**Background**

A builder of small automation machines needs a brushless servo motor with a built-in encoder for feed and indexing axes. Each motor drives its axis directly, bolts to a standard plate and runs from a servo drive in a separate cabinet. Technicians swap motors between machines, so the drive must recognise the motor by itself.

**Goals**

- Torque of 1.28 Nm continuous at 3,750 rpm (about 500 W) and 3.8 Nm peak, from a 340 V DC bus.
- Cogging below 0.04 Nm, for slow feeds.
- Position feedback of 2,000 lines with index and commutation signals. Motor data is sent to the drive at power-up.
- A warning to the drive if the winding overheats.
- Factory cost of €240 or less at 3,000 motors a year.

**Constraints**

- Mounting face to NEMA 23: 38.1 mm pilot, 1.6 mm high, and four 5.5 mm holes on a 47.14 mm square.
- Plain 9.525 mm shaft, reaching 31 mm from the face. It carries 58 N radially at mid-length and 29 N axially.
- At most 58 mm wide, because axes stand side by side. At most 165 mm long behind the face, 100 mm high over the connectors, and 2.2 kg.
- Existing cables fit two upright M23 flange receptacles: six-pole power and 17-pole feedback.
- Continuous duty in 40 °C air on an aluminium machine plate. Dust and drips reach the body from above and behind; the shaft end faces a dry, closed space.
- Metal around live conductors is tied to protective earth. No holding brake is needed.
- The maker winds and assembles small motors. It has a simple flyer winder but no needle winder, and it assembles by hand, with no time to measure and shim each motor.

## Design

## What 58 mm of width has to deliver

Rated output is 1.28 Nm × 393 rad/s = 503 W. Peak torque is about three times the rated torque. Width is fixed, so torque must come from diameter used well and then from length.

The shaft load acts 20.8 mm ahead of the front bearing's middle, and the bearings stand 98.7 mm apart. The front one therefore carries 58 × (1 + 20.8/98.7) = 70 N and the rear one 12 N.

## The stator is the body

A wound stator inside an aluminium tube is the familiar layout. A 3 mm tube wall would cut the stator from 57.5 to 51.5 mm. With the bore scaled alike, torque per length falls to 0.80, so the 74 mm wound core grows to about 92 mm. The motor would then reach 166 mm behind its face, over the limit, and the tube costs money too.

So the steel stack is the outside of the motor, clamped between two end bells by four M3 × 100 screws. Epoxy paint, 0.2 mm thick, closes the joints between its sheets, and flange sealant those between stack and bells. The mounting screws need the corners, so the tie screws sit one to a side, like a pinwheel. Peak torque puts 3.8/0.0294 = 129 N on their circle. At a friction of 0.15 the joint needs about 215 N of clamp per screw, which is light for M3. Should the sealant bring friction down to 0.05, it needs about 650 N. At about 100 °C the stainless screws outgrow what they clamp by 0.03 mm, which takes off some 400 N. So each needs about 1,050 N when cold, or 210 MPa in its thread. Soft 304 yields at about that; class A2-70, with 450 MPa, must be ordered, and the model doesn't name it yet.

## Winding without a needle winder

Slots that open inward need a needle winder. Separate teeth could be wound on a flyer, but twelve glued joints would then decide the roundness of the bore. I choose a one-piece star whose slots open outward. The flyer reaches every tooth, and the star goes into an outer yoke afterwards. The price is a 0.5 mm bridge between teeth at the bore, which leaks some flux.

The star is 0.03 mm larger than the yoke's 50 mm bore. With the yoke at 220 °C the bore grows 50 × 12e-6 × 200 = 0.12 mm, so the star drops in with 0.09 mm to spare. Two round keys on the star land on two yoke sheets turned a quarter turn, which stop it at the right depth.

The teeth carry the densest flux at 250 Hz, so the star is 0.35 mm M270-35A. The yoke is cheaper 0.5 mm M400-50A. Both are stamped: 211 star sheets and 160 outer sheets a motor leave no other process.

## Turns, volts and heat

Each of twelve teeth carries 34 turns of 0.63 mm copper, with four coils in series per phase. That gives 1.35 ohm cold and an estimated 0.41 Nm/A. Rated torque takes 1.28/0.41 = 3.1 A. Peak torque at rated speed takes an estimated 220 V between lines, against 340/√2 = 240 V available.

Copper loss is 3 × 3.1² × 1.35 × 1.42 (hot) = 55 W. With an estimated 18 W of iron loss and 1.2 K/W to the air through the plate, the winding reaches 40 + 73 × 1.2 = 128 °C. Current density is 3.1/0.312 = 10 A/mm², which is high and depends on that plate.

A printed ring behind the coils makes the series links and the star point, in place of hand-spliced joints. A thermal switch on the end turns opens at 140 °C. Polyester slot film, usually classed for 130 °C, would be 10 K past its class by then. So liners, barriers and closures are of dearer PEEK film, ordered with a rating of at least 155 °C.

## A rotor against cogging

Eight poles and twelve teeth cog 24 times a turn, every 15°. Three magnet rows, each turned 5° from the last, cancel that first harmonic. One long row would need skewed magnets; three equal rows use one plain arc magnet and one sintered core. A radial dowel in the shaft sets each core's angle.

The magnets are bonded and then wrapped in 0.15 mm of glass tape. At rated speed a 3.4 g magnet pulls outward with only about 7 N, so the bond carries it and the wrap is a second hold. Between wrap and bore 0.35 mm remains.

The shaft is 420 stainless, turned and ground. At its 9.52 mm end, peak torque gives 3,800/169 = 22 MPa of shear and the radial load about 10 MPa of bending.

## Bearings that forgive the stack

A stack of 160 sheets can be 0.8 mm off its length. Two fixed bearings would need a measured shim in every motor. Instead the front bearing, a 6001, is held between a shoulder and a circlip, and the rear 6000 slides under a wave spring.

The spring gives (6.6 − 3.0) × 11 = 40 N, and 31 N with the stack at its longest. Both exceed the 29 N push, so the shaft should stay forward. A circlip on the shaft guards the encoder disc against a harder push.

## Feedback behind the rear bell

The encoder is built on the rear bell: a moulded base, a 2,000-line glass disc on an aluminium hub, a forked read head, a board and a cap. For the first seconds after power-up the board is to send the motor's data over the commutation lines, so position signals never pass through the switching chip. The base turns in slotted ears to trim commutation.

Two 26 mm receptacle flanges, 29 mm apart, span 55 mm and just fit the width. They need a thick, flat roof. A third die casting would give it, but the cost aim decides for a sawn aluminium extrusion: its die is cheap, and bosses, roof and earth rib come with the profile. The bells hold cored rooms for the end turns, so they remain die castings in A380, machined at seats, joint faces, holes and threads.

Phase leads leave through a grommet, pass a flat on the encoder and form a slack loop, so a receptacle can be lifted for work on its contacts. The encoder plugs in under the rear cover.

Earth runs from the power receptacle to a bare rib in the housing, then to the rear bell. A spring pin takes it on to the stack, and the tie screws to the front bell.

The cover is earthed through its screws to the rear bell, and the receptacle shells through theirs to the housing. These screws go dry into threads cut after painting and anodising, and washers that bite lock them in place of thread-locker. All four cover screws have a toothed washer on a spot masked from the paint, because the square cover can go back any way round. Beside the neck of the feedback receptacle a 5.5 mm toothed washer would have only 0.02 mm of room, so the flange screws have ribbed washers of 4.8 mm, which leave 0.37 mm.

## Order of building and service

1. Bond and wind the star, weld the yoke, join them hot, then solder the ring, varnish and paint.
2. Build the rotor, press on its rear bearing, and fit it to the front bell.
3. Spread flange sealant on both stack joints, clear of the tie holes and the spring pin. Seat the stator on the rear bell. Lower the rotor in between centres, because the magnets pull sideways, and tighten the tie screws.
4. Fit and trim the encoder, then add housing, receptacles, earth, gasket and cover. Keep the flange sealant under the housing clear of the cover screws' threads, because they earth the cover.

Four long screws hold both cover and housing. Removing them exposes the plug and the earth screw. Their washers must go back with them, because they earth the cover. Changing a bearing means taking off the encoder, opening the tie screws, guiding the rotor again and renewing the sealant.

## Check against the brief

- **1.28 Nm at 3,750 rpm, 3.8 Nm peak, 340 V:** to be tested. The estimates above cover the rated torque, but peak torque at rated speed leaves only 20 V of 240 V. If that proves too little, the coils need fewer turns of thicker wire.
- **Cogging below 0.04 Nm:** to be tested.
- **2,000 lines, index, commutation, motor data:** disc and read head provide the signals, to be tested. The motor data is missed: the encoder board needs a memory chip and the switching chip, and their circuit, their room and their rating for 100 °C have to be worked out.
- **Overheat warning:** to be tested; the 140 °C switch gives one, 15 K below the least rating of the slot film, but 10 K above the usual class of the connection ring.
- **Cost of €240:** not costed; parts, dies and labour have to be priced before release. The tube-free body, the extruded housing and the repeated rotor parts serve it.
- **NEMA 23 face and shaft:** met, with a 38.08 mm pilot 1.6 mm high, four 5.5 mm holes on a 47.14 mm square, and a 9.52 mm shaft reaching 31 mm.
- **58 N and 29 N:** met for strength: the shaft's 22 MPa of shear and 10 MPa of bending compare with a yield of about 345 MPa for annealed 420, and the front bearing's load, under 100 N each way, with a rating of about 5 kN. Whether the spring alone holds the shaft forward is to be tested: with the longest stack its margin is 2 N, less than a spring's usual tolerance, and less than the rotor's weight if the shaft points up. Beyond it the shaft circlip takes the push, and the disc moves back from the read head's mask. Before release the spring must be made stronger, or the encoder shown to read across that wider gap.
- **Width 58 mm:** met, 57.6 mm over the label.
- **Length 165 mm:** met, 148.3 mm over the screw heads.
- **Height 100 mm:** met, 90 mm.
- **Mass 2.2 kg:** estimated at 1.9 kg; to be weighed.
- **M23 cables:** met in thread and number of poles; the pin order is to be checked against the cables.
- **Continuous duty at 40 °C:** to be tested. The connection ring is FR4, usually classed for 130 °C, so 128 °C leaves almost nothing, and the switch opens above that class. It must change to a board rated for at least 155 °C; which laminate keeps its soldered joints sound at that heat has to be worked out. The slot film is rated for at least 155 °C, 27 K above the estimated winding and 15 K above the switch. Whether 15 K covers the switch's tolerance and any coil hotter than the one it sits on is to be tested. The encoder is estimated at 100 °C, against 105 °C for its connector; should it run hotter, header and plug must change to a type with a higher rating.
- **Dust and drips:** to be tested. Paint, gasket, O-rings and sealant close the stack and the encoder space. The joints between stack and bells have sealant too, because bare metal on metal could let drips creep to the winding. It is kept out of the tie screws' threads, so that spring pin and tie screws still carry the earth across. There is no shaft seal, so the motor cannot face a wet gearbox.
- **Protective earth:** to be tested. Stack, bells and housing have a path. Biting washers and dry, bare threads take it on to the coated cover and the receptacle shells, where paint, anodising or thread-locker could otherwise break it.
- **Flyer winder, no shims:** partly met: the flyer suffices and no shims are needed, but each encoder is still set with a feeler and trimmed. Can the maker spare the time for that on every motor?

One more weak spot is the shrink fit, which puts an estimated 240 MPa into the thin bridges. It is still to be tested.

To the buyer: the model that follows does not yet have the data chips or a hotter-rated connection ring. Both hold up its release: without the chips the drive cannot recognise the motor by itself, and if the ring fails in the heat, people could get a shock. The class of the tie screws, the wave spring and the cost must also be settled before release.

design.py (build123d, millimetres) builds the pieces and their assembly, and ends with product, the parts list, where each made piece names the folder of its shop programs. Part 1 of 2:

FILE: design.py
"""Brushless servo motor: NEMA 23, three magnet stacks, 340 V, with an encoder that still lacks the chips to identify the motor.

Pieces on the shaft line are drawn with z along the shaft toward the rear, y up and x toward the power side.
A name that ends in _AT is a station: the distance rearward from the mounting face.
"""
from math import cos, dist, radians, sin, tan

from build123d import *


# ---- Body
FRAME = 57.5
HALF = FRAME / 2
CORNER_R = 3
BAND = 38.4  # flat between two corner recesses
BAND_EDGE_R = 1.2
RECESS_R = 4
EAR_ROOT_R = 0.5  # leaves a flat seat for the head of a No. 10 mounting screw
FRONT_BELL_L, FRONT_EAR = 16, 9.2
STACK_L = 80
PAINT = 0.2  # on the finished stack, thick enough to close the joints between the sheets
REAR_BELL_L, REAR_EAR = 15.3, 7.3
HOUSING_L, HOUSING_H = 31.5, 65
GASKET_T = 0.5
COVER_T, COVER_EDGE_R = 3, 1
STACK_AT = FRONT_BELL_L
MIDDLE_AT = STACK_AT + STACK_L / 2
HOUSING_AT = STACK_AT + STACK_L + REAR_BELL_L
GASKET_AT = HOUSING_AT + HOUSING_L
GASKET_FITTED = 0.4
COVER_AT = GASKET_AT + GASKET_FITTED
LEAD_IN = 0.4
DRAFT, CORE_DRAFT = 1, 2.5
CAST_R = 0.8

# ---- Mounting face, to NEMA 23
PILOT_D, PILOT_H = 38.08, 1.6
MOUNT_PITCH, MOUNT_HOLE = 47.14, 5.5
FACE_RELIEF_D, FACE_RELIEF = 46, 0.4
FACE_EDGE_R = 1

# ---- Screws
# Toothed washers lock the earth, tie and cover screws, and ribbed ones the flange screws, all in dry threads;
# the other machine screws take thread-locker, which is not drawn
M3, M3_CLEAR, M2_5, M2_5_CLEAR = 3, 3.4, 2.5, 2.8
TIE_OUT, TIE_ASIDE = 25, 15.5  # one tie screw to a side, like a pinwheel
NOTCH_W, NOTCH_DEPTH = 8.4, 3.2
TIE_THREAD, TIE_DRILLED = 8.5, 10.5
TIE_SEAT_D = 6.5  # a bare spot face under each head, as deep as its toothed washer
COVER_PITCH = 50.4
TIE_L, COVER_SCREW_L = 100, 40
WASHER_T, TOOTHED_T, RIBBED_T, SET_SCREW_L = 0.5, 0.4, 0.45, 3
LUG_L, LUG_T, LUG_BARREL_Z = 10, 0.7, 1.6

# ---- Stator
SHEET, STAR_SHEET = 0.5, 0.35  # the teeth carry the densest flux, so the star is of thinner strip
SHEETS = round(STACK_L / SHEET)
END_SHEETS = 6  # beyond each end of the star; the outer ones have the wider bore that centres a bell
STOP_SHEETS = 2  # yoke sheets in front of the star, turned a quarter turn, so that its keys land on them
YOKE_SHEETS = SHEETS - 2 * END_SHEETS  # round the star
STAR_L = YOKE_SHEETS * SHEET
STAR_SHEETS = int(STAR_L / STAR_SHEET)
STAR_PITCH = STAR_L / STAR_SHEETS  # a sheet and its bonding varnish
STAR_AT = MIDDLE_AT - STAR_L / 2
STAR_END_AT = STAR_AT + STAR_L
ENTRY_CHAMFER = 0.35  # in the sheet behind the star, where it goes in
REGISTER_D, REGISTER_PLAY, SPIGOT_H = 53.5, 0.1, 1.5
SPIGOT_D = REGISTER_D - REGISTER_PLAY
YOKE_BORE, STAR_PRESS = 50, 0.03  # a shrink fit: 0.09 of play with the yoke at 220 C, and 240 MPa in the bridges once it is cold
STAR_D = YOKE_BORE + STAR_PRESS
KEYS, KEY_R, KEY_PLAY = 2, 0.8, 0.1  # round keys on opposite teeth
BORE, BRIDGE = 30, 0.5
TEETH, TOOTH_W, SLOT_R = 12, 3.8, 1
TOOTH_STEP = 360 / TEETH
SLOT_FLOOR = BORE / 2 + BRIDGE
FILM = 0.2
LINER_TOP, LINER_LIP, LINER_L = 24.5, 2.5, STAR_L + 4.7  # lips and overhang make each way along the film from wire to iron 2.5 or more
CLOSURE_W, CLOSURE_L, CLOSURE_T = 8, STAR_L + 14.5, 0.5  # its ends lie between the end turns and the bells
CLOSURE_R = LINER_TOP - FILM - CLOSURE_T
BARRIER_PLAY = 0.3  # under the closure
BARRIER_STEP = 0.4  # its ends ride over the rings of the end insulators, which hold it lengthwise
BARRIER_W, BARRIER_L = CLOSURE_R - BARRIER_PLAY - SLOT_FLOOR - FILM, STAR_L + 16.5  # it stands out past the end turns
INSULATOR_BORE, INSULATOR_D, INSULATOR_T, INSULATOR_H = BORE + 0.1, YOKE_BORE - 0.4, 2.4, 7.3
INSULATOR_RING, TAB_R, TAB_T, INSULATOR_LEAD = 1, 24, 1.2, 0.3

# ---- Winding: 34 turns of 0.63 copper a tooth, four coils a phase, in star; 1.35 ohm a phase when cold.
# With the magnets at 100 C that is 0.41 N m per A. At 3750 rpm rated torque takes 160 V between lines, and peak torque 220 V.
# Rated load loses 55 W in the copper and 18 W in the iron; on a heat-sink plate in 40 C air the winding reaches 128 C, the encoder 100 C.
WIRE, WIRE_PITCH = 0.7, 0.71  # over grade 2 enamel
LAYER_STEP, CROWN_STEP = 0.65, 0.85  # in the slot each layer sinks between the turns below it; on the crowns it crosses them
LAYER_SPANS = [(0, 19), (19, 2), (2, 19), (19, 8)]  # first and last straight of each layer, in half pitches along the tooth
COIL_FOOT = 16.25  # along the tooth, to the innermost turn
COIL_STRAIGHT = STAR_L + 2 * (INSULATOR_T - FILM)
FIRST_LAYER = TOOTH_W / 2 + FILM + WIRE_PITCH / 2
FIRST_CROWN = COIL_STRAIGHT / 2 + FIRST_LAYER
END_TURN_AT = MIDDLE_AT + FIRST_CROWN + (len(LAYER_SPANS) - 1) * CROWN_STEP + WIRE / 2
CRANK_AT, CRANK_RISE, CRANK_R = 99.3, 2.2, 1.2  # the first tail is cranked outward, away from the bearing boss
SWITCH_SIZE, SWITCH_R, SWITCH_ANGLE = (4.4, 10, 2.6), 22.2, 120

# ---- Connection ring: a circuit board that joins the coils, carries the leads and holds the thermal switch on the end turns
RING_BORE, RING_D, RING_T = 32.6, 49.2, 1
RING_AT = END_TURN_AT + SWITCH_SIZE[2]
RING_POSTS = 4  # tabs of the end insulator that reach up to it
TAIL_AT, TAIL_DRILL = RING_AT + RING_T + 0.6, 0.9
LEAD_COILS = (9, 4, 11)  # the first coil of phases U, V and W, counted from 0
LEAD_PAD_R, LEAD_DRILL = 21.4, 1.3
SWITCH_HOLE, SWITCH_HOLE_R, SWITCH_HOLE_ANGLE = 2, 21.2, 65.5
LACING_T, LACING_W, LACING_ANGLES = 0.3, 2.5, (-39.5, 35.5)  # tied round ring and leads, between two solder joints
OUTER_LANE = 23  # radius at which a lead passes another
PHASE_WIRE, SIGNAL_WIRE = 1.4, 0.8  # over the insulation: 0.75 and 0.14 mm2 in 600 V ETFE

# ---- Bells inside and bearings
CAVITY_D = 51
FRONT_BEARING, REAR_BEARING = (12, 28, 8), (10, 26, 8)  # 6001 and 6000: bore, outside, width
FRONT_SEAT_D, REAR_SEAT_D = FRONT_BEARING[1] + 0.01, REAR_BEARING[1] + 0.01  # H7
FRONT_BEARING_AT, REAR_BEARING_AT = 1.3, 100
FRONT_SHOULDER_AT = FRONT_BEARING_AT + FRONT_BEARING[2]
CLIP_T, CLIP_GROOVE_D, CLIP_GROOVE_W = 1.2, 29.4, 1.3  # DIN 472, 28 x 1.2
CLIP_AT = FRONT_BEARING_AT - CLIP_T
CLIP_GROOVE_AT = CLIP_AT - (CLIP_GROOVE_W - CLIP_T) / 2
FRONT_WALL, FRONT_BOSS_D, FRONT_BOSS_END, FRONT_THROAT = 3.5, 33.5, 10.6, 24
REAR_WALL, REAR_BOSS_D, REAR_BOSS_AT, REAR_THROAT = 3, 31.2, 101.5, 12
WAVE_AT = REAR_BEARING_AT + REAR_BEARING[2]
WAVE_FITTED = 3  # 6.6 free and 11 N a mm: 40 N, and 31 to 48 N with the stack 1% off its length
WAVE_SUNK = 0.2  # it is drawn so far into the bearing and into the floor
REAR_FLOOR_AT = WAVE_AT + WAVE_FITTED
LEAD_HOLE, LEAD_HOLE_R = 5.5, 20.15
BOND_SCREW_R, BOND_SCREW_ANGLE = 23.2, 295  # earths the rear bell
EARTH_PIN_XY = (TIE_OUT, -TIE_ASIDE)  # a spring pin in the rear bell bites the bare edges of the last sheets: it earths and clocks the stack
EARTH_PIN_D, EARTH_PIN_L, EARTH_PIN_SUNK, EARTH_PIN_GRIP = 2, 5, 3, 0.04

# ---- Shaft and rotor
OUTPUT_D, OUTPUT_L = 9.52, 31  # NEMA 23 shaft, 9.525 +0/-0.013
JOURNAL_PRESS = 0.002  # j5, in bores of 0/-0.008: the C3 bearings keep about 0.01 of radial play, cold or hot
CORE_PLAY = 0.03  # the cores slide on, in retaining compound
CORE_PIN_D, CORE_PIN_L, CORE_PIN_FOOT = 2, 5, 3.2  # a radial dowel sets each core's stagger; its foot is so far from the axis
KEYWAY_W, KEYWAY_TOP, KEYWAY_R = CORE_PIN_D + 0.1, 8.5, 0.3
STUB_FLAT = 0.35  # for the hub's set screw, in line with the middle dowel
CENTRE_DEPTH = 2.2  # of the 60 degree centre hole in each end
COLLAR_D, CORE_BORE, NECK_D, STUB_D = 16, 14, 12.5, 6.34
RELIEF_W, RELIEF_DEPTH, JOURNAL_LEAD = 1.5, 0.2, 0.5
SHAFT_CLIP_T, SHAFT_GROOVE_D, SHAFT_GROOVE_W = 1, 11.5, 1.1  # DIN 471, 12 x 1: it takes a push on the shaft, and so guards the code disc
SHAFT_CLIP_AT = FRONT_BEARING_AT - SHAFT_CLIP_T
SHAFT_GROOVE_AT = SHAFT_CLIP_AT - (SHAFT_GROOVE_W - SHAFT_CLIP_T) / 2
FRONT_JOURNAL_AT = -1  # leaves the groove its land, and stays inside the pilot
POLES, ROWS, STAGGER = 8, 3, 5
CORE_D, CORE_L, RIB_W, RIB_H = 24, 25.4, 0.9, 0.5
CORE_CHAMFER, CORE_LAND = 0.3, 0.15
CORES_AT = MIDDLE_AT - ROWS * CORE_L / 2
ROTOR_D, MAGNET_L, MAGNET_ARC, MAGNET_EDGE = 29, 25, 40, 1
BOND, WRAP_T = 0.03, 0.15

# ---- Encoder housing and receptacles
HOUSING_TOP, HOUSING_EDGE_R = HOUSING_H - HALF, 0.4
HOUSING_WALL, SCREW_BOSS, BOSS_R, BOSS_ROOT_R = 3.5, 7.5, 2.5, 1
HOUSING_REGISTER = 2
EARTH_XY, EARTH_RIB_W, EARTH_SUNK = (21.75, -13.5), 7, 7
EARTH_THREAD, EARTH_DRILLED = 8, 10
SOCKETS_AT, SOCKET_SPAN = 127.5, 29
SOCKET_FLANGE, SOCKET_FLANGE_T, SOCKET_PITCH, SOCKET_H = 26, 2.7, 20.6, 25
THREAD_ROOT, THREAD_CREST = 10.95, 11.5  # radii of M23 x 1
SOCKET_HOLE, SOCKET_HOLE_DEPTH, SOCKET_THREAD, SOCKET_DRILLED = 16, 16, 6, 7.5
INSERT_D, INSERT_TOP, CONTACT_TAIL = 18.5, 12, 2
INSERT_SHROUD = 3  # past the crimp barrels: 4.9 through air and 6.9 along the plastic from a phase to earthed metal
O_RING, O_RING_CORD, O_RING_GROOVE = 18, 1.5, 1.2
LABEL_SIZE, LABEL_R = (25, 42, 0.1), 2

# ---- Encoder
ENCODER_AT = HOUSING_AT + SPIGOT_H
ENCODER_D, ENCODER_FLAT = 40, 16.2  # the flat clears the motor leads
BASE_T, BASE_BORE, BASE_PILOT_D, BASE_PILOT_H = 2, 8.5, REAR_THROAT - 0.05, 1.5
EAR_CIRCLE, EAR_ANGLES, EAR_W, EAR_SWING = 46, (45, 225), 7, 10
LIP_T, LIP_H, LIP_PLAY = 1, 1.2, 0.15
POST_PITCH, POST_D, POST_H, POST_PILOT, POST_PILOT_DEPTH = 21.6, 4.9, 11.2, 1.8, 6
POST_CORE_D = 2.6
BOARD_AT = ENCODER_AT + BASE_T + POST_H
BOARD_T, BOARD_INSET, BOARD_HOLE = 1.6, 1.8, 2.4
CAP_H, CAP_WALL, CAP_BOSS_D, CAP_WINDOW = 16.3, 1.2, 4.6, (16.5, 4.2)
HUB_GAP = 0.15  # set with a feeler on the base; a loose hub lands there before the disc can touch the mask
MASK_GAP, LAMP_GAP = 0.2, 0.8  # before and behind the disc; the preload holds the shaft forward, so that its end play only widens the first
HUB_AT, HUB_BORE, HUB_D, HUB_L = ENCODER_AT + BASE_T + HUB_GAP, 6.35, 13, 5.6
HUB_SPIGOT_D, HUB_SPIGOT_H, SET_SCREW_Z = 9, 1.2, HUB_L / 2
DISC_AT, DISC_D, DISC_T = HUB_AT + HUB_L, 24.5, 1
DISC_BORE = HUB_SPIGOT_D + 0.2  # room to centre its tracks on the hub's bore within 0.01, index opposite the set screw, before the glue is cured
TRACK_R, TRACK_STEP, TRACK_W = 7.7, 0.8, 0.7  # three commutation tracks, then the index
FINE_TRACK_R, FINE_TRACK_W = 11.3, 1.3
SHAFT_END_AT = DISC_AT + HUB_SPIGOT_H
HEAD_Y, HEAD_PINS, HEAD_PITCH, HEAD_DRILL = -15, 8, 1.27, 0.65
HEAD_W, HEAD_L, HEAD_NOSE = 11, 9.5, -7
PEG_HOLE, PEG_PLAY, PEG_SPAN = 2, 0.03, 8  # two pegs locate the read head in the base, within 0.1 of the tracks' middle
HEADER_Y, HEADER_PINS, HEADER_PITCH, HEADER_DRILL = 13.2, 11, 1.25, 0.5
HEADER_FLOOR, PLUG_H = 1, 5.7  # above the board
PLUG_GRIP = 0.04  # of its friction lock in the shroud


def polar(r, angle):
    return r * cos(radians(angle)), r * sin(radians(angle))


def turned(x, y, angle):
    c, s = polar(1, angle)
    return x * c - y * s, x * s + y * c


def four_ways(points):
    """The points, with any radius that they carry, repeated at each quarter turn."""
    return [(*turned(x, y, 90 * k), *rest) for k in range(4) for x, y, *rest in points]


def row(count, pitch, y):
    return [((k - (count - 1) / 2) * pitch, y) for k in range(count)]


def stator_outline(inset=PAINT):
    """The corners (x, y, radius) of the bare stack, or with no inset of the painted one."""
    flat, recess, edge = HALF - inset, BAND / 2 - inset, BAND_EDGE_R - inset
    return four_ways([(flat, recess, edge), (recess, recess, RECESS_R + inset), (recess, flat, edge)])


def slot_half_width(r):
    """Half the width of a winding slot, r along its centre line."""
    c, s = polar(1, TOOTH_STEP / 2)
    return (r * s - TOOTH_W / 2) / c


def conductors():
    """Each straight of a coil beside the tooth along x, as (x, y, layer), in the order of winding."""
    places = []
    for layer, (first, last) in enumerate(LAYER_SPANS):
        way = 1 if last > first else -1
        places += [(COIL_FOOT + step * WIRE_PITCH / 2, (1 if k % 2 else -1) * (FIRST_LAYER + layer * LAYER_STEP), layer)
                   for k, step in enumerate(range(first, last + way, way))]
    return places


TOOTH_ANGLES = [(k - 1) * TOOTH_STEP for k in range(TEETH)]  # phases U, V, W in turn
LAST_TAIL = conductors()[-1][:2]
FIRST_TAIL = turned(*LAST_TAIL, -TOOTH_STEP / 2)
FIRST_TAILS, LAST_TAILS = ([turned(*tail, angle) for angle in TOOTH_ANGLES] for tail in (FIRST_TAIL, LAST_TAIL))
LEAD_PADS = [turned(LEAD_PAD_R, FIRST_TAIL[1], TOOTH_ANGLES[coil]) for coil in LEAD_COILS]
SWITCH_HOLE_XY = polar(SWITCH_HOLE_R, SWITCH_HOLE_ANGLE)
TIE_HOLES = four_ways([(TIE_OUT, TIE_ASIDE)])
MOUNT_HOLES = four_ways([(MOUNT_PITCH / 2, MOUNT_PITCH / 2)])
COVER_HOLES = four_ways([(COVER_PITCH / 2, COVER_PITCH / 2)])
FLANGE_HOLES = four_ways([(SOCKET_PITCH / 2, SOCKET_PITCH / 2)])
SOCKET_CENTRES = [(-SOCKET_SPAN / 2, 0), (SOCKET_SPAN / 2, 0)]  # feedback, power
SOCKET_SCREWS = [(cx + x, y) for cx, _ in SOCKET_CENTRES for x, y in FLANGE_HOLES]
BOND_XY = polar(BOND_SCREW_R, BOND_SCREW_ANGLE)
EAR_HOLES = [polar(EAR_CIRCLE / 2, angle) for angle in EAR_ANGLES]
POSTS = four_ways([(POST_PITCH / 2, POST_PITCH / 2)])
BOARD_POSTS, CAP_POSTS = POSTS[0::2], POSTS[1::2]
HEAD_HOLES, HEADER_HOLES = row(HEAD_PINS, HEAD_PITCH, HEAD_Y), row(HEADER_PINS, HEADER_PITCH, HEADER_Y)
PEG_HOLES = row(2, PEG_SPAN, HEAD_NOSE - HEAD_L / 2)
POWER_CONTACTS = [polar(4.8, 60 * k) for k in range(6)]
SIGNAL_CONTACTS = [polar(5.6, 30 * k + 15) for k in range(12)] + [polar(2.8, 90 * k) for k in range(4)] + [(0, 0)]

# Outlines, as corners (x, y, radius)
ROOM, BOSS = HALF - HOUSING_WALL, HALF - SCREW_BOSS
SQUARE_OUTLINE = four_ways([(HALF, HALF, CORNER_R)])
SLOT_MOUTH = STAR_D / 2 + 1
SLOT_OUTLINE = [(SLOT_FLOOR, -slot_half_width(SLOT_FLOOR), SLOT_R), (SLOT_MOUTH, -slot_half_width(SLOT_MOUTH), SHEET),
                (SLOT_MOUTH, slot_half_width(SLOT_MOUTH), SHEET), (SLOT_FLOOR, slot_half_width(SLOT_FLOOR), SLOT_R)]
BARRIER_END = [(BARRIER_W / 2, BARRIER_L / 2), (BARRIER_STEP - BARRIER_W / 2, BARRIER_L / 2), (BARRIER_STEP - BARRIER_W / 2, LINER_L / 2),
               (-BARRIER_W / 2, LINER_L / 2 - BARRIER_STEP)]
BARRIER_OUTLINE = BARRIER_END + [(x, -y) for x, y in reversed(BARRIER_END)]
HOUSING_OUTLINE = [(HALF, HOUSING_TOP, HOUSING_EDGE_R), (-HALF, HOUSING_TOP, HOUSING_EDGE_R), *SQUARE_OUTLINE[2:]]
WINDOW_OUTLINE = four_ways([(ROOM, BOSS, BOSS_ROOT_R), (BOSS, BOSS, BOSS_R), (BOSS, ROOM, BOSS_ROOT_R)])
RIB_TIP, RIB_LOW, RIB_HIGH = EARTH_XY[0] - EARTH_RIB_W / 2, EARTH_XY[1] - EARTH_RIB_W / 2, EARTH_XY[1] + EARTH_RIB_W / 2
ROOM_OUTLINE = WINDOW_OUTLINE + [(ROOM, RIB_LOW, BOSS_ROOT_R), (RIB_TIP, RIB_LOW, BOSS_R), (RIB_TIP, RIB_HIGH, BOSS_R), (ROOM, RIB_HIGH, BOSS_ROOT_R)]

# The shaft from tip to tail: (diameter, station where that diameter ends)
SHAFT_STEPS = [(OUTPUT_D, FRONT_JOURNAL_AT), (FRONT_BEARING[0] + JOURNAL_PRESS, FRONT_SHOULDER_AT), (COLLAR_D, CORES_AT),
               (CORE_BORE - CORE_PLAY, CORES_AT + ROWS * CORE_L + JOURNAL_LEAD), (NECK_D, REAR_BEARING_AT),
               (REAR_BEARING[0] + JOURNAL_PRESS, WAVE_AT + JOURNAL_LEAD), (STUB_D, SHAFT_END_AT)]
# Grinding reliefs at the three shoulders that locate something: (diameter of the seat, front station)
SHAFT_RELIEFS = [(FRONT_BEARING[0], FRONT_SHOULDER_AT - RELIEF_W), (CORE_BORE, CORES_AT), (REAR_BEARING[0], REAR_BEARING_AT)]
# Each magnet row's (front station, angle), and a plane on the axis whose z is the line of its dowel
ROW_PLACES = [(CORES_AT + k * CORE_L, (k - 1) * STAGGER) for k in range(ROWS)]
PIN_PLANES = [Plane((0, 0, station + CORE_L / 2), z_dir=(*polar(1, 90 + angle), 0)) for station, angle in ROW_PLACES]


def outline(corners):
    """A sketch through corners (x, y, radius)."""
    with BuildSketch(mode=Mode.PRIVATE) as shape:
        Polygon(*[corner[:2] for corner in corners], align=None)
        for x, y, radius in corners:
            fillet(shape.vertices().sort_by_distance((x, y, 0))[0], radius)
    return shape.sketch


def half_section(points):
    """A sketch through points (radius, z), to revolve about z."""
    with BuildSketch(Plane.XZ, mode=Mode.PRIVATE) as shape:
        Polygon(*points, align=None)
    return shape.sketch


def rims(part, d, z):
    """The circular edges of diameter d at height z."""
    return [e for e in part.edges().filter_by(GeomType.CIRCLE) if abs(2 * e.radius - d) < 1e-3 and abs(e.arc_center.Z - z) < 1e-3]


def tapped_hole(d, pitch, thread, drilled):
    """The room of a blind tapped hole, from z = 0 down to the drill's point."""
    core = (d - pitch) / 2
    with BuildPart(mode=Mode.PRIVATE) as hole:
        revolve(half_section([(0, 0), (0, -drilled - core * tan(radians(20))), (core, -drilled), (core, -thread), (d / 2, -thread), (d / 2, 0)]), Axis.Z)
    return hole.part


def blind_hole(d, depth, point):
    """The room of a drilled hole, from z = 0 down to a point of that angle."""
    with BuildPart(mode=Mode.PRIVATE) as hole:
        revolve(half_section([(0, 0), (0, -depth - d / 2 / tan(radians(point / 2))), (d / 2, -depth), (d / 2, 0)]), Axis.Z)
    return hole.part


def encoder_outline(inset=0):
    """The encoder's circle with its flat."""
    with BuildSketch(mode=Mode.PRIVATE) as shape:
        Circle(ENCODER_D / 2 - inset)
        with Locations((ENCODER_FLAT - inset, 0)):
            Rectangle(ENCODER_D, ENCODER_D, align=(Align.MIN, Align.CENTER), mode=Mode.SUBTRACT)
    return shape.sketch


UP, DOWN = (Align.CENTER, Align.CENTER, Align.MIN), (Align.CENTER, Align.CENTER, Align.MAX)


# ---------------------------------------------------------------- End bells
def bell_body(length, ear, stock=0):
    """A bell's drafted outside, square at z = 0, with the four corner recesses behind its ears; stock lengthens it at both ends."""
    grown = stock * tan(radians(DRAFT))
    with BuildPart(mode=Mode.PRIVATE) as recess:
        with BuildSketch(Plane.XY.offset(ear)):
            with Locations((BAND / 2, BAND / 2)):
                RectangleRounded(HALF, HALF, RECESS_R, align=(Align.MIN, Align.MIN))
        extrude(amount=length)
        draft(recess.faces().filter_by(Plane.XY, reverse=True), Plane.XY.offset(ear), -DRAFT)
        fillet(recess.edges().group_by(Axis.Z)[0], EAR_ROOT_R)
    with BuildPart(mode=Mode.PRIVATE) as body:
        with BuildSketch(Plane.XY.offset(-stock)):
            RectangleRounded(FRAME + 2 * grown, FRAME + 2 * grown, CORNER_R + grown)
        extrude(amount=length + 2 * stock, taper=DRAFT)
        with PolarLocations(0, 4):
            add(recess.part, mode=Mode.SUBTRACT)
        fillet([e for e in body.edges(Select.NEW) if e.center().Z < length], CAST_R)
    return body.part


def winding_room(boss_d, boss_end, floor, mouth):
    """The cored ring round a bearing boss in which the end turns lie, open toward +z."""
    lean = tan(radians(CORE_DRAFT))
    with BuildPart(mode=Mode.PRIVATE) as room:
        with BuildSketch(Plane.XZ) as section:
            Polygon((0, boss_end), (boss_d / 2, boss_end), (boss_d / 2 + lean * (boss_end - floor), floor),
                    (CAVITY_D / 2 - lean * (mouth - floor), floor), (CAVITY_D / 2 + lean, mouth + 1), (0, mouth + 1), align=None)
            fillet(section.vertices().group_by(Axis.Y)[0], CAST_R)
        revolve(axis=Axis.Z)
    return room.part


def front_room():
    return winding_room(FRONT_BOSS_D, FRONT_BOSS_END, FRONT_WALL, FRONT_BELL_L + SPIGOT_H)


def rear_room():
    return winding_room(REAR_BOSS_D, HOUSING_AT - REAR_BOSS_AT, REAR_WALL, REAR_BELL_L + SPIGOT_H)


def screw_notches():
    """The four pockets for the tie screw heads, each open to one side of the flange."""
    with BuildPart(mode=Mode.PRIVATE) as notch:
        with BuildSketch(Plane.XY.offset(NOTCH_DEPTH)):
            SlotCenterPoint((HALF, TIE_ASIDE), (TIE_OUT, TIE_ASIDE), NOTCH_W)
        extrude(amount=-2 * NOTCH_DEPTH)
        draft(notch.faces().filter_by(Plane.XY, reverse=True), Plane.XY.offset(NOTCH_DEPTH), CORE_DRAFT)
        fillet(notch.edges().group_by(Axis.Z)[-1], CAST_R)
    return [notch.part.rotate(Axis.Z, 90 * k) for k in range(4)]


def make_front_bell():
    """z = 0 is the mounting face."""
    with BuildPart() as bell:
        add(bell_body(FRONT_BELL_L, FRONT_EAR))
        fillet(bell.edges().group_by(Axis.Z)[0], FACE_EDGE_R)
        Cylinder(SPIGOT_D / 2, FRONT_BELL_L + SPIGOT_H, align=UP)
        Cylinder(FACE_RELIEF_D / 2, FACE_RELIEF, align=UP, mode=Mode.SUBTRACT)
        with Locations((0, 0, -PILOT_H)):
            Cylinder(PILOT_D / 2, PILOT_H + FACE_RELIEF, align=UP)
            Cylinder(FRONT_SEAT_D / 2, PILOT_H + FRONT_SHOULDER_AT, align=UP, mode=Mode.SUBTRACT)
        add([front_room(), *screw_notches()], mode=Mode.SUBTRACT)
        Hole(FRONT_THROAT / 2)
        with Locations((0, 0, CLIP_GROOVE_AT)):
            Cylinder(CLIP_GROOVE_D / 2, CLIP_GROOVE_W, align=UP, mode=Mode.SUBTRACT)
        with Locations(*TIE_HOLES):
            Hole(M3_CLEAR / 2)
            Cylinder(TIE_SEAT_D / 2, NOTCH_DEPTH + TOOTHED_T, align=UP, mode=Mode.SUBTRACT)
        with Locations(*MOUNT_HOLES):
            Hole(MOUNT_HOLE / 2)
        chamfer(rims(bell, PILOT_D, -PILOT_H) + rims(bell, FRONT_SEAT_D, -PILOT_H) + rims(bell, SPIGOT_D, FRONT_BELL_L + SPIGOT_H)
                + rims(bell, MOUNT_HOLE, FRONT_EAR), LEAD_IN)
    return bell.part


def make_rear_bell():
    """z = 0 is the face toward the housing and z points to the stator, so that x is reversed."""
    with BuildPart() as bell:
        add(bell_body(REAR_BELL_L, REAR_EAR))
        with Locations((0, 0, -SPIGOT_H)):
            Cylinder(SPIGOT_D / 2, REAR_BELL_L + 2 * SPIGOT_H, align=UP)
        add(rear_room(), mode=Mode.SUBTRACT)
        with Locations((0, 0, HOUSING_AT - REAR_FLOOR_AT)):
            Cylinder(REAR_SEAT_D / 2, REAR_BELL_L, align=UP, mode=Mode.SUBTRACT)
        Hole(REAR_THROAT / 2)
        with Locations((-LEAD_HOLE_R, 0)):
            Hole(LEAD_HOLE / 2)
        with Locations(*[(-x, y) for x, y in EAR_HOLES]):
            Hole(M2_5 / 2)
        with Locations(*COVER_HOLES, (-BOND_XY[0], BOND_XY[1])):
            Hole(M3 / 2)
        with Locations(*[(-x, y, REAR_BELL_L) for x, y in TIE_HOLES]):
            add(tapped_hole(M3, 0.5, TIE_THREAD, TIE_DRILLED), mode=Mode.SUBTRACT)
        with Locations((-EARTH_PIN_XY[0], EARTH_PIN_XY[1], REAR_BELL_L)):
            add(blind_hole(EARTH_PIN_D, EARTH_PIN_SUNK, 140), mode=Mode.SUBTRACT)
        chamfer(rims(bell, SPIGOT_D, -SPIGOT_H) + rims(bell, SPIGOT_D, REAR_BELL_L + SPIGOT_H) + rims(bell, REAR_THROAT, -SPIGOT_H)
                + rims(bell, LEAD_HOLE, -SPIGOT_H) + rims(bell, REAR_SEAT_D, HOUSING_AT - REAR_BOSS_AT) + rims(bell, M3, REAR_EAR), LEAD_IN)
    return bell.part


# ---------------------------------------------------------------- Stator
def outer_lamination(bore):
    with BuildPart(mode=Mode.PRIVATE) as sheet:
        extrude(outline(stator_outline()), SHEET)
        Hole(bore / 2)
        with Locations(*TIE_HOLES):
            Hole(M3_CLEAR / 2)
    return sheet.part


def make_yoke_lamination():
    with BuildPart() as sheet:
        add(outer_lamination(YOKE_BORE))
        with PolarLocations(YOKE_BORE / 2, KEYS):
            Hole(KEY_R + KEY_PLAY)
    return sheet.part


def make_entry_lamination():
    """A yoke sheet with the lead-in for the star."""
    with BuildPart() as sheet:
        add(make_yoke_lamination())
        with Locations((0, 0, SHEET)):
            Cone(YOKE_BORE / 2 + ENTRY_CHAMFER - SHEET, YOKE_BORE / 2 + ENTRY_CHAMFER, SHEET, align=DOWN, mode=Mode.SUBTRACT)
    return sheet.part


def make_register_lamination():
    with BuildPart() as sheet:
        add(outer_lamination(REGISTER_D))
        with Locations(EARTH_PIN_XY):
            Hole(EARTH_PIN_D / 2)
    return sheet.part


def make_stack_paint():
    """The epoxy paint belongs to the welded stack as a whole and to none of its sheets."""
    with BuildPart() as skin:
        with BuildSketch():
            add(outline(stator_outline(0)))
            add(outline(stator_outline()), mode=Mode.SUBTRACT)
        extrude(amount=STACK_L)
    return skin.part


def make_star_lamination():
    with BuildPart() as sheet:
        with BuildSketch():
            Circle(STAR_D / 2)
            with PolarLocations(YOKE_BORE / 2, KEYS):
                Circle(KEY_R)
            Circle(BORE / 2, mode=Mode.SUBTRACT)
            with PolarLocations(0, TEETH, TOOTH_STEP / 2):
                add(outline(SLOT_OUTLINE), mode=Mode.SUBTRACT)
        extrude(amount=STAR_SHEET)
    return sheet.part


def insulator_tab(top):
    """A tab on the tip of the pad along x; its outer edge leads the wound star into the yoke."""
    with BuildPart(mode=Mode.PRIVATE) as tab:
        with BuildSketch(Plane.XY.offset(INSULATOR_T)):
            with Locations((TAB_R, 0)):
                Rectangle(TAB_T, TOOTH_W)
        extrude(amount=top - INSULATOR_T, taper=DRAFT)
        chamfer(tab.edges().group_by(Axis.Z)[-1].sort_by(Axis.X)[-1], INSULATOR_LEAD)
    return tab.part


def make_end_insulator():
    """A pad with a round crown on each tooth; the ring that joins them and twelve tabs keep the turns on the crowns. Four tabs are longer."""
    inner, lean = INSULATOR_BORE / 2, (INSULATOR_H - INSULATOR_T) * tan(radians(DRAFT))
    with BuildPart(mode=Mode.PRIVATE) as crown:
        with BuildSketch(Plane.YZ.offset(SLOT_FLOOR)):
            with Locations((0, INSULATOR_T)):
                Ellipse(TOOTH_W / 2 - 0.1, TOOTH_W / 2)
                Rectangle(TOOTH_W, TOOTH_W, align=(Align.CENTER, Align.MAX), mode=Mode.SUBTRACT)
        extrude(amount=TAB_R - SLOT_FLOOR)
    with BuildPart() as insulator:
        with BuildSketch():
            with PolarLocations(0, TEETH // 2, angular_range=180):
                Rectangle(FRAME, TOOTH_W)
            Circle(INSULATOR_D / 2, mode=Mode.INTERSECT)
            Circle(inner, mode=Mode.SUBTRACT)
        extrude(amount=INSULATOR_T)
        revolve(half_section([(inner, INSULATOR_T), (inner + INSULATOR_RING, INSULATOR_T),
                              (inner + INSULATOR_RING - lean, INSULATOR_H), (inner + lean, INSULATOR_H)]), Axis.Z)
        chamfer(rims(insulator, 2 * (inner + lean), INSULATOR_H), INSULATOR_LEAD)  # leads the rotor in
        with PolarLocations(0, TEETH):
            add(crown.part)
        tab, post = insulator_tab(INSULATOR_H), insulator_tab(RING_AT - STAR_END_AT)
        add([(tab if k % (TEETH // RING_POSTS) else post).rotate(Axis.Z, k * TOOTH_STEP) for k in range(TEETH)])
    return insulator.part


def make_slot_liner():
    """A folded film on the floor and walls of the slot that lies along x; its two lips bend aside for the wire, and the closure is tucked under them."""
    def trough(inset):
        narrower = inset / cos(radians(TOOTH_STEP / 2))
        floor, top = (SLOT_FLOOR + inset, SLOT_R - inset), (LINER_TOP - inset, 2 * FILM - inset)
        return outline([(r, side * (slot_half_width(r) - narrower), fold) for (r, fold), side in ((floor, -1), (top, -1), (top, 1), (floor, 1))])

    with BuildPart() as liner:
        with BuildSketch():
            add(trough(0))
            add(trough(FILM), mode=Mode.SUBTRACT)
            with Locations((LINER_TOP, 0)):
                Rectangle(4 * FILM, 2 * (slot_half_width(LINER_TOP) - LINER_LIP), mode=Mode.SUBTRACT)
        extrude(amount=LINER_L / 2, both=True)
    return liner.part


def make_slot_closure():
    with BuildPart() as strip:
        Box(CLOSURE_W, CLOSURE_L, CLOSURE_T, align=UP)
    return strip.part


def make_phase_barrier():
    with BuildPart() as strip:
        with BuildSketch():
            Polygon(*BARRIER_OUTLINE, align=None)
        extrude(amount=FILM)
    return strip.part


def coil_path():
    """The wire's centre line as straights and arcs, from the tip of the first tail to the tip of the last."""
    places, tip, crank = conductors(), TAIL_AT - MIDDLE_AT, CRANK_AT - MIDDLE_AT
    with BuildLine(mode=Mode.PRIVATE) as line:
        here = None
        for k, ((x, y, layer), (*following, next_layer)) in enumerate(zip(places, places[1:])):
            way = 1 if k % 2 else -1
            z = way * (FIRST_CROWN + (layer + next_layer) / 2 * CROWN_STEP - dist((x, y), following) / 2)
            if here:
                Line(here, (x, y, z))
            else:
                FilletPolyline((*FIRST_TAIL, tip), (*FIRST_TAIL, crank + CRANK_RISE), (x, y, crank), (x, y, z), radius=CRANK_R)
            here = (*following, z)
            TangentArc((x, y, z), here, tangent=(0, 0, way))
        Line(here, (*LAST_TAIL, tip))
    return line.wire()


def make_coil():
    """One wire, wound in four layers round a tooth, with both tails at the rear."""
    with BuildPart() as coil:
        with BuildSketch(Plane((*FIRST_TAIL, TAIL_AT - MIDDLE_AT), z_dir=(0, 0, -1))):
            Circle(WIRE / 2)
        sweep(path=coil_path())
    return coil.part


def make_connection_ring():
    with BuildPart() as ring:
        add(make_ring(RING_BORE, RING_D, RING_T))
        for places, d in ((FIRST_TAILS + LAST_TAILS, TAIL_DRILL), (LEAD_PADS, LEAD_DRILL), ([SWITCH_HOLE_XY], SWITCH_HOLE)):
            with Locations(*places):
                Hole(d / 2)
    return ring.part


# ---------------------------------------------------------------- Rotor
def shaft_profile(stock=0):
    """(radius, station) from tip to tail, with a lead-in at every outside corner; stock is left on all but the collar and the neck."""
    points, start = [], -OUTPUT_L
    sizes = [0] + [d for d, _ in SHAFT_STEPS] + [0]
    for k, (d, end) in enumerate(SHAFT_STEPS):
        r, edge = (d / 2, LEAD_IN / 2) if d in (COLLAR_D, NECK_D) else (d / 2 + stock, LEAD_IN + stock)
        points += [(r - edge, start), (r, start + edge)] if d > sizes[k] else [(r, start)]
        points += [(r, end - edge), (r - edge, end)] if d > sizes[k + 2] else [(r, end)]
        start = end
    return points


def make_shaft():
    """z is the station."""
    mouth = CENTRE_DEPTH * tan(radians(30))
    with BuildPart() as shaft:
        with BuildSketch(Plane.XZ):
            Polygon((0, CENTRE_DEPTH - OUTPUT_L), (mouth, -OUTPUT_L), *shaft_profile(), (mouth, SHAFT_END_AT), (0, SHAFT_END_AT - CENTRE_DEPTH), align=None)
            with Locations(*[(d / 2 - RELIEF_DEPTH, z) for d, z in SHAFT_RELIEFS]):
                Rectangle(2 * RELIEF_DEPTH, RELIEF_W, align=(Align.MIN, Align.MIN), mode=Mode.SUBTRACT)
            with Locations((SHAFT_GROOVE_D / 2, SHAFT_GROOVE_AT)):
                Rectangle(SHAFT_GROOVE_W, SHAFT_GROOVE_W, align=(Align.MIN, Align.MIN), mode=Mode.SUBTRACT)
        revolve(axis=Axis.Z)
        with Locations(*[plane.offset(CORE_BORE / 2) for plane in PIN_PLANES]):
            add(blind_hole(CORE_PIN_D, CORE_BORE / 2 - CORE_PIN_FOOT, 118), mode=Mode.SUBTRACT)
        with Locations((0, STUB_D / 2 - STUB_FLAT, HUB_AT)):
            Box(STUB_D, STUB_D, SHAFT_END_AT - HUB_AT, align=(Align.CENTER, Align.MIN, Align.MIN), mode=Mode.SUBTRACT)
    return shaft.part


def keyway():
    with BuildSketch(mode=Mode.PRIVATE) as shape:
        RectangleRounded(KEYWAY_W, KEYWAY_TOP, KEYWAY_R, align=(Align.CENTER, Align.MIN))
    return shape.sketch


def make_rotor_core():
    """One magnet stack's iron, with a low rib between each two magnets and a keyway under the middle of one."""
    bore, land = CORE_BORE / 2, CORE_BORE / 2 + CORE_LAND
    end = [(bore, CORE_CHAMFER), (land, CORE_CHAMFER), (land + CORE_CHAMFER, 0), (CORE_D / 2, 0)]
    with BuildPart() as core:
        revolve(half_section(end + [(r, CORE_L - z) for r, z in reversed(end)]), Axis.Z)
        with PolarLocations(CORE_D / 2, POLES, 180 / POLES):
            Box(2 * RIB_H, RIB_W, CORE_L, align=UP)
        extrude(keyway(), CORE_L, mode=Mode.SUBTRACT)
    return core.part


def make_magnet():
    seat, edge = CORE_D / 2 + BOND, MAGNET_ARC / 2
    with BuildPart() as magnet:
        with BuildSketch():
            with BuildLine():
                back = CenterArc((0, 0), seat, -edge, MAGNET_ARC)
                crown = ThreePointArc(polar(seat + MAGNET_EDGE, -edge), (ROTOR_D / 2, 0), polar(seat + MAGNET_EDGE, edge))
                Line(back @ 0, crown @ 0)
                Line(back @ 1, crown @ 1)
            make_face()
        extrude(amount=MAGNET_L / 2, both=True)
    return magnet.part


def make_magnet_wrap():
    with BuildPart() as wrap:
        Cylinder(ROTOR_D / 2 + WRAP_T, (ROWS - 1) * CORE_L + MAGNET_L)
        Hole(ROTOR_D / 2)
    return wrap.part


# ---------------------------------------------------------------- Housing
SOCKET_PLANE = Plane((0, HOUSING_TOP, SOCKETS_AT - HOUSING_AT), x_dir=(1, 0, 0), z_dir=(0, 1, 0))


def make_encoder_housing():
    with BuildPart() as housing:
        with BuildSketch():
            add(outline(HOUSING_OUTLINE))
            add(outline(ROOM_OUTLINE), mode=Mode.SUBTRACT)
        extrude(amount=HOUSING_L)
        with BuildSketch(Plane.XY.offset(HOUSING_L)):  # the earth rib is cut back, so that lug and screw lie under the cover
            add(outline(WINDOW_OUTLINE))
        extrude(amount=-EARTH_SUNK, mode=Mode.SUBTRACT)
        register = REGISTER_D / 2
        revolve(half_section([(0, 0), (register + LEAD_IN, 0), (register, LEAD_IN), (register, HOUSING_REGISTER), (0, HOUSING_REGISTER)]),
                Axis.Z, mode=Mode.SUBTRACT)
        with Locations(*COVER_HOLES):
            Hole(M3_CLEAR / 2)
        with Locations((*EARTH_XY, HOUSING_L - EARTH_SUNK)):
            add(tapped_hole(M3, 0.5, EARTH_THREAD, EARTH_DRILLED), mode=Mode.SUBTRACT)
        with Locations(SOCKET_PLANE):
            with Locations(*SOCKET_CENTRES):
                CounterSinkHole(SOCKET_HOLE / 2, SOCKET_HOLE / 2 + LEAD_IN, SOCKET_HOLE_DEPTH, 90)
            with Locations(*SOCKET_SCREWS):
                add(tapped_hole(M2_5, 0.45, SOCKET_THREAD, SOCKET_DRILLED), mode=Mode.SUBTRACT)
    return housing.part


def make_gasket():
    with BuildPart() as gasket:
        with BuildSketch():
            add(outline(SQUARE_OUTLINE))
            add(outline(WINDOW_OUTLINE), mode=Mode.SUBTRACT)
        extrude(amount=GASKET_T)
        with Locations(*COVER_HOLES):
            Hole(M3_CLEAR / 2)
    return gasket.part


def make_rear_cover():
    with BuildPart() as cover:
        extrude(outline(SQUARE_OUTLINE), COVER_T)
        fillet(cover.edges().group_by(Axis.Z)[-1], COVER_EDGE_R)
        with Locations(*COVER_HOLES):
            Hole(M3_CLEAR / 2)
    return cover.part


def make_rating_label():
    with BuildPart() as label:
        with BuildSketch():
            RectangleRounded(*LABEL_SIZE[:2], LABEL_R)
        extrude(amount=LABEL_SIZE[2])
    return label.part


# ---------------------------------------------------------------- Encoder
def make_encoder_base():
    """Dowels and flat clock the disc to the magnets within 3 degrees; the base turns on its pilot, in the slots of its ears, to trim the rest."""
    slots = [CenterArc((0, 0), EAR_CIRCLE / 2, angle - EAR_SWING / 2, EAR_SWING) for angle in EAR_ANGLES]
    with BuildPart() as base:
        with BuildSketch() as plate:
            add(encoder_outline())
            for arc in slots:
                SlotArc(arc, EAR_W)
            fillet([v for v in plate.vertices() if abs(Vector(v).length - ENCODER_D / 2) < 1e-3 and v.X < 0], 1)
            for arc in slots:
                SlotArc(arc, M2_5_CLEAR, mode=Mode.SUBTRACT)
        extrude(amount=BASE_T)
        Cylinder(BASE_PILOT_D / 2, BASE_PILOT_H, align=DOWN)
        chamfer(rims(base, BASE_PILOT_D, -BASE_PILOT_H), LEAD_IN)
        with BuildSketch(Plane.XY.offset(-BASE_PILOT_H)):
            Circle(BASE_BORE / 2)
        extrude(amount=BASE_PILOT_H + BASE_T, taper=DRAFT, mode=Mode.SUBTRACT)
        with BuildSketch(Plane.XY.offset(BASE_T)):  # four lips between the posts centre the cap
            add(encoder_outline(CAP_WALL + LIP_PLAY))
            add(encoder_outline(CAP_WALL + LIP_PLAY + LIP_T), mode=Mode.SUBTRACT)
            with Locations(*POSTS):
                Circle(1.5 * POST_D, mode=Mode.SUBTRACT)
        extrude(amount=LIP_H)
        with BuildSketch(Plane.XY.offset(BASE_T)):
            with Locations(*POSTS):
                Circle(POST_D / 2)
        extrude(amount=POST_H, taper=DRAFT)
        fillet(rims(base, POST_D, BASE_T), 0.5)
        with Locations(*POSTS):  # cored from below, for an even wall
            Cone(POST_CORE_D / 2, POST_CORE_D / 2 - 0.15, POST_PILOT_DEPTH, align=UP, mode=Mode.SUBTRACT)
        with Locations(*[(x, y, BASE_T + POST_H) for x, y in POSTS]):
            Cone(POST_PILOT / 2 - 0.06, POST_PILOT / 2, POST_PILOT_DEPTH, align=DOWN, mode=Mode.SUBTRACT)
        with Locations(*PEG_HOLES):
            Hole(PEG_HOLE / 2)
    return base.part


def cap_body(inset):
    """The cap's drafted outside, or with an inset the room in it."""
    with BuildPart(mode=Mode.PRIVATE) as body:
        extrude(encoder_outline(inset), CAP_H - inset)
        draft(body.faces().filter_by(Plane.XY, reverse=True), Plane.XY, DRAFT)
        fillet(body.edges().group_by(Axis.Z)[-1], 1.4 * CAP_WALL - inset)
    return body.part


def make_encoder_cap():
    with BuildPart() as cap:
        add(cap_body(0))
        add(cap_body(CAP_WALL), mode=Mode.SUBTRACT)
        boss_h = CAP_H - POST_H - BOARD_T
        with Locations(*[(x, y, CAP_H) for x, y in CAP_POSTS]):
            Cone(CAP_BOSS_D / 2 - 0.1, CAP_BOSS_D / 2, boss_h, align=DOWN)
            fillet([e for e in cap.edges(Select.NEW) if e.center().Z < CAP_H - CAP_WALL / 2], 0.3)
            Cone(BOARD_HOLE / 2 + 0.05, BOARD_HOLE / 2, boss_h, align=DOWN, mode=Mode.SUBTRACT)
        with BuildSketch(Plane.XY.offset(CAP_H)):
            with Locations((0, HEADER_Y)):
                RectangleRounded(*CAP_WINDOW, 0.5)
        extrude(amount=-CAP_WALL, mode=Mode.SUBTRACT)
    return cap.part


def make_encoder_board():
    with BuildPart() as board:
        extrude(encoder_outline(BOARD_INSET), BOARD_T)
        for places, d in ((POSTS, BOARD_HOLE), (HEAD_HOLES, HEAD_DRILL), (HEADER_HOLES, HEADER_DRILL)):
            with Locations(*places):
                Hole(d / 2)
    return board.part

def make_disc_hub():
    with BuildPart() as hub:
        Cylinder(HUB_D / 2, HUB_L, align=UP)
        with Locations((0, 0, HUB_L)):
            Cylinder(HUB_SPIGOT_D / 2, HUB_SPIGOT_H, align=UP)
        Hole(HUB_BORE / 2)
        chamfer(rims(hub, HUB_BORE, 0) + rims(hub, HUB_D, 0) + rims(hub, HUB_SPIGOT_D, HUB_L + HUB_SPIGOT_H), LEAD_IN)
        with Locations(Plane((0, 0, SET_SCREW_Z), z_dir=(0, 1, 0))):
            Cylinder(M3 / 2, HUB_D, align=UP, mode=Mode.SUBTRACT)
    return hub.part


# ---------------------------------------------------------------- Bought parts
def make_code_disc():
    """Glass, with windows in a chrome film on the face z = 0: three commutation tracks 120 electrical degrees apart, the index, and the fine track."""
    tracks = [CenterArc((0, 0), TRACK_R + phase * TRACK_STEP, (360 * pair + 120 * phase + 30) * 2 / POLES, 360 / POLES)
              for phase in range(3) for pair in range(POLES // 2)]
    with BuildPart() as disc:
        add(make_ring(DISC_BORE, DISC_D, DISC_T))
        with BuildSketch():
            for arc in tracks:
                trace(arc, TRACK_W)
            with Locations((0, -TRACK_R - 3 * TRACK_STEP)):
                Rectangle(0.35, TRACK_W)
            with PolarLocations(FINE_TRACK_R, 100):
                Rectangle(FINE_TRACK_W, 0.35)
        extrude(amount=0.05, mode=Mode.SUBTRACT)
    return disc.part


def make_read_head():
    """A fork round the disc's edge: mask and receiver in the arm that stands on the base, an 850 nm lamp and its lens in the other.
    z = 0 is the board's underside."""
    with BuildPart() as head:
        with Locations((0, HEAD_NOSE - HEAD_L / 2)):
            Box(HEAD_W, HEAD_L, POST_H, align=DOWN)
        with Locations((0, 0, DISC_AT - MASK_GAP - BOARD_AT)):
            Box(DISC_D, DISC_D + 1.5, MASK_GAP + DISC_T + LAMP_GAP, align=UP, mode=Mode.SUBTRACT)
        with Locations(*[(x, y, -POST_H) for x, y in PEG_HOLES]):
            Cylinder((PEG_HOLE - PEG_PLAY) / 2, BASE_T - 0.3, align=DOWN)
        chamfer(head.edges().group_by(Axis.Z)[0], 0.3)
        with Locations(*HEAD_HOLES):
            Cylinder(HEAD_DRILL / 2 - 0.05, BOARD_T + 0.8, align=UP)
    return head.part


def make_header():
    """1.25 mm shrouded header with a keyway; z = 0 is the board's top."""
    with BuildPart() as header:
        Box(15.5, 3.2, 4.2, align=UP)
        with Locations((0, 0, HEADER_FLOOR)):
            Box(14.3, 2.2, 4, align=UP, mode=Mode.SUBTRACT)
        with Locations((4, 1.3, HEADER_FLOOR)):
            Box(1.2, 1, 4, align=UP, mode=Mode.SUBTRACT)
        with Locations(*row(HEADER_PINS, HEADER_PITCH, 0)):
            Cylinder(HEADER_DRILL / 2 - 0.05, BOARD_T + 0.7, align=DOWN)
    return header.part


def make_plug():
    with BuildPart() as plug:
        with Locations((0, 0, HEADER_FLOOR)):
            Box(14.3, 2.2 + PLUG_GRIP, 3.4, align=UP)
        with Locations((4, 1.3, HEADER_FLOOR)):
            Box(1, 0.6, 3.4, align=UP)
        with Locations((0, 0, 4.4)):
            Box(15.5, 3.2, PLUG_H - 4.4, align=UP)
        with Locations(*row(HEADER_PINS, HEADER_PITCH, 0)):
            Hole(SIGNAL_WIRE / 2 + 0.05)
    return plug.part


def m23_thread(start, turns):
    """The ridges of an M23 x 1 coupling thread, as (radius, z)."""
    return [point for k in range(turns) for point in ((THREAD_ROOT, start + k), (THREAD_CREST, start + k + 0.5))] + [(THREAD_ROOT, start + turns)]


def receptacle_shell(barrel, across_lugs, thread_from):
    """An M23 flange receptacle: barrel is its outside from the flange up; the neck is cut back at the screws, and the thread has two flats."""
    spigot, rim = SOCKET_HOLE / 2 - 0.1, INSERT_D / 2 + 0.5
    with BuildPart(mode=Mode.PRIVATE) as shell:
        with BuildSketch(Plane.XZ):
            Polygon((spigot - 0.7, -2), (spigot - 0.3, -2), (spigot, -1.7), (spigot, 0), (barrel[0][0], 0), *barrel, (rim + 0.4, SOCKET_H),
                    (rim, SOCKET_H - 0.4), (rim, INSERT_TOP), (INSERT_D / 2, INSERT_TOP), (INSERT_D / 2, 3), (spigot - 0.7, 3), align=None)
        revolve(axis=Axis.Z)
        Box(across_lugs, across_lugs, 3 * SOCKET_H, mode=Mode.INTERSECT)
        Box(23.6, 23.6, 3 * SOCKET_H, rotation=(0, 0, 45), mode=Mode.INTERSECT)
        with Locations((0, 0, thread_from)), PolarLocations(11.8, 2):
            Box(2, 12, SOCKET_H, align=UP, mode=Mode.SUBTRACT)
        with Locations((0, rim, INSERT_TOP)):  # polarising key
            Box(1.6, 1, 10, align=UP)
        with BuildSketch() as flange:
            Rectangle(SOCKET_FLANGE, SOCKET_FLANGE)
            chamfer(flange.vertices(), 1)
            Circle(spigot, mode=Mode.SUBTRACT)
            with Locations(*FLANGE_HOLES):
                Circle(M2_5_CLEAR / 2, mode=Mode.SUBTRACT)
        extrude(amount=SOCKET_FLANGE_T)
        with BuildSketch():
            Circle(O_RING / 2 + 2)
            Circle(O_RING / 2, mode=Mode.SUBTRACT)
        extrude(amount=O_RING_GROOVE, mode=Mode.SUBTRACT)
    return shell.part


def make_feedback_shell():
    return receptacle_shell([(13.3, 7.3), (11.9, 7.9), (11, 7.9), (11, 8.5), (11.7, 8.9), (11.7, 9.5), (10.8, 9.9), (10.8, 11.8), (11.7, 11.9),
                             (11.7, 12.4), (10.95, 13.7), *m23_thread(15.6, 9), (10.7, SOCKET_H)], 25.4, 13.7)


def make_power_shell():
    return receptacle_shell([(11.3, 4.8), (13.9, 7.6), (13.9, 8.9), (11.5, 8.9), (11.5, 9.7), (10.8, 9.9), (10.8, 11.5), (11.7, 11.7), (11.7, 12.2),
                             (10.95, 12.9), *m23_thread(13.2, 8), (10.95, SOCKET_H - 0.3), (10.65, SOCKET_H)], 26.4, 12.9)


def make_insert(places, contact_d):
    with BuildPart() as insert:
        neck, back = SOCKET_HOLE / 2 - 0.8, -CONTACT_TAIL - INSERT_SHROUD
        revolve(half_section([(0, back), (neck - LEAD_IN, back), (neck, back + LEAD_IN),
                              (neck, 3), (INSERT_D / 2, 3), (INSERT_D / 2, INSERT_TOP), (0, INSERT_TOP)]), Axis.Z)
        with Locations(*places):
            Hole(contact_d / 2 + 0.3)
    return insert.part


def make_contact(d):
    """A crimp pin; its barrel ends inside its chamber of the insert."""
    with BuildPart() as contact:
        Cylinder(d / 2, SOCKET_H - 5, align=UP)
        fillet(contact.edges().group_by(Axis.Z)[-1], 0.4 * d)
        with Locations((0, 0, INSERT_TOP)):
            Cylinder(d / 2 + 0.3, INSERT_TOP + CONTACT_TAIL, align=DOWN)
    return contact.part


def make_o_ring():
    with BuildPart() as ring:
        Torus((O_RING + O_RING_CORD) / 2, O_RING_CORD / 2)
    return ring.part


def make_ring(bore, outside, width):
    with BuildPart() as ring:
        Cylinder(outside / 2, width, align=UP)
        Hole(bore / 2)
    return ring.part


def ball_track(bore, outside, width, play):
    """The band in which the balls run."""
    inner, middle = (bore + 0.22 * (outside - bore)) / 2 - play, width / 2
    with BuildPart(mode=Mode.PRIVATE) as track:
        revolve(half_section([(inner, middle - 0.7 - play), (inner + 1.5, middle - 2.2 - play), (inner + 1.5, middle + 2.2 + play), (inner, middle + 0.7 + play)]), Axis.Z)
    return track.part


def make_inner_ring(bore, outside, width):
    with BuildPart() as ring:
        add(make_ring(bore, bore + 0.32 * (outside - bore), width))
        chamfer(rims(ring, bore, 0) + rims(ring, bore, width), 0.3)
        add(ball_track(bore, outside, width, 0.03), mode=Mode.SUBTRACT)
    return ring.part


def make_outer_ring(bore, outside, width):
    """With the balls and both shields."""
    with BuildPart() as ring:
        add(make_ring(bore + 0.35 * (outside - bore), outside, width))
        chamfer(rims(ring, outside, 0) + rims(ring, outside, width), 0.3)
        add(ball_track(bore, outside, width, 0))
        with Locations((0, 0, 0), (0, 0, width)):
            Cylinder(outside / 2 - 2.3, 0.6, mode=Mode.SUBTRACT)
    return ring.part


def make_circlip():
    with BuildPart() as clip:
        with BuildSketch():
            Circle(CLIP_GROOVE_D / 2)
            with Locations((0, 0.5)):
                Circle(12.3, mode=Mode.SUBTRACT)
            Rectangle(5, CLIP_GROOVE_D, align=(Align.CENTER, Align.MIN), mode=Mode.SUBTRACT)
            with Locations(polar(12, 73), polar(12, 107)):
                Circle(1.9)
                Circle(1, mode=Mode.SUBTRACT)
        extrude(amount=CLIP_T)
    return clip.part


def make_shaft_circlip():
    with BuildPart() as clip:
        with BuildSketch():
            with Locations((0, -0.4)):
                Circle(7.15)
            with Locations(polar(7.4, 72), polar(7.4, 108)):
                Circle(1.65)
                Circle(0.85, mode=Mode.SUBTRACT)
            Circle(SHAFT_GROOVE_D / 2, mode=Mode.SUBTRACT)
            Rectangle(1.8, 2 * SHAFT_GROOVE_D, align=(Align.CENTER, Align.MIN), mode=Mode.SUBTRACT)
        extrude(amount=SHAFT_CLIP_T)
    return clip.part


def make_wave_washer(bore=21.5, outside=25.9, strip=0.25, waves=3, turns=3):
    """A crest-to-crest spring from z = 0; its turns are drawn as closed rings."""
    pitch = (WAVE_FITTED + 2 * WAVE_SUNK - strip / 2) / turns
    rise = (pitch - strip / 2) / 2
    edges = [Spline(*[(*polar(d / 2, a), rise * (1 + cos(radians(waves * a)))) for a in range(30, 390, 15)], periodic=True).edge() for d in (bore, outside)]
    turn = Solid.extrude(Face.make_surface_from_curves(*edges), (0, 0, strip))
    with BuildPart() as washer:
        add([Pos(0, 0, k * pitch) * Rot(0, 0, k * 180 / waves) * turn for k in range(turns)])
    return washer.part


def make_pin(d, length):
    with BuildPart() as pin:
        Cylinder(d / 2, length, align=UP)
        chamfer(pin.edges().filter_by(GeomType.CIRCLE), 0.2)
    return pin.part


def make_spring_pin(wall=0.4, slit=0.3):
    with BuildPart() as pin:
        add(make_pin(EARTH_PIN_D + EARTH_PIN_GRIP, EARTH_PIN_L))
        Hole(EARTH_PIN_D / 2 - wall)
        Box(EARTH_PIN_D, slit, EARTH_PIN_L, align=(Align.MIN, Align.CENTER, Align.MIN), mode=Mode.SUBTRACT)
    return pin.part


def make_grommet(bore=4, flange=7, lip=1):
    grip, waist = REAR_WALL + SPIGOT_H, LEAD_HOLE / 2
    with BuildPart() as grommet:
        revolve(half_section([(bore / 2, 0), (bore / 2 + LEAD_IN, -lip), (waist, -lip), (flange / 2, -0.3), (flange / 2, 0), (waist, 0),
                              (waist, grip), (flange / 2, grip), (flange / 2, grip + lip), (bore / 2, grip + lip)]), Axis.Z)
    return grommet.part
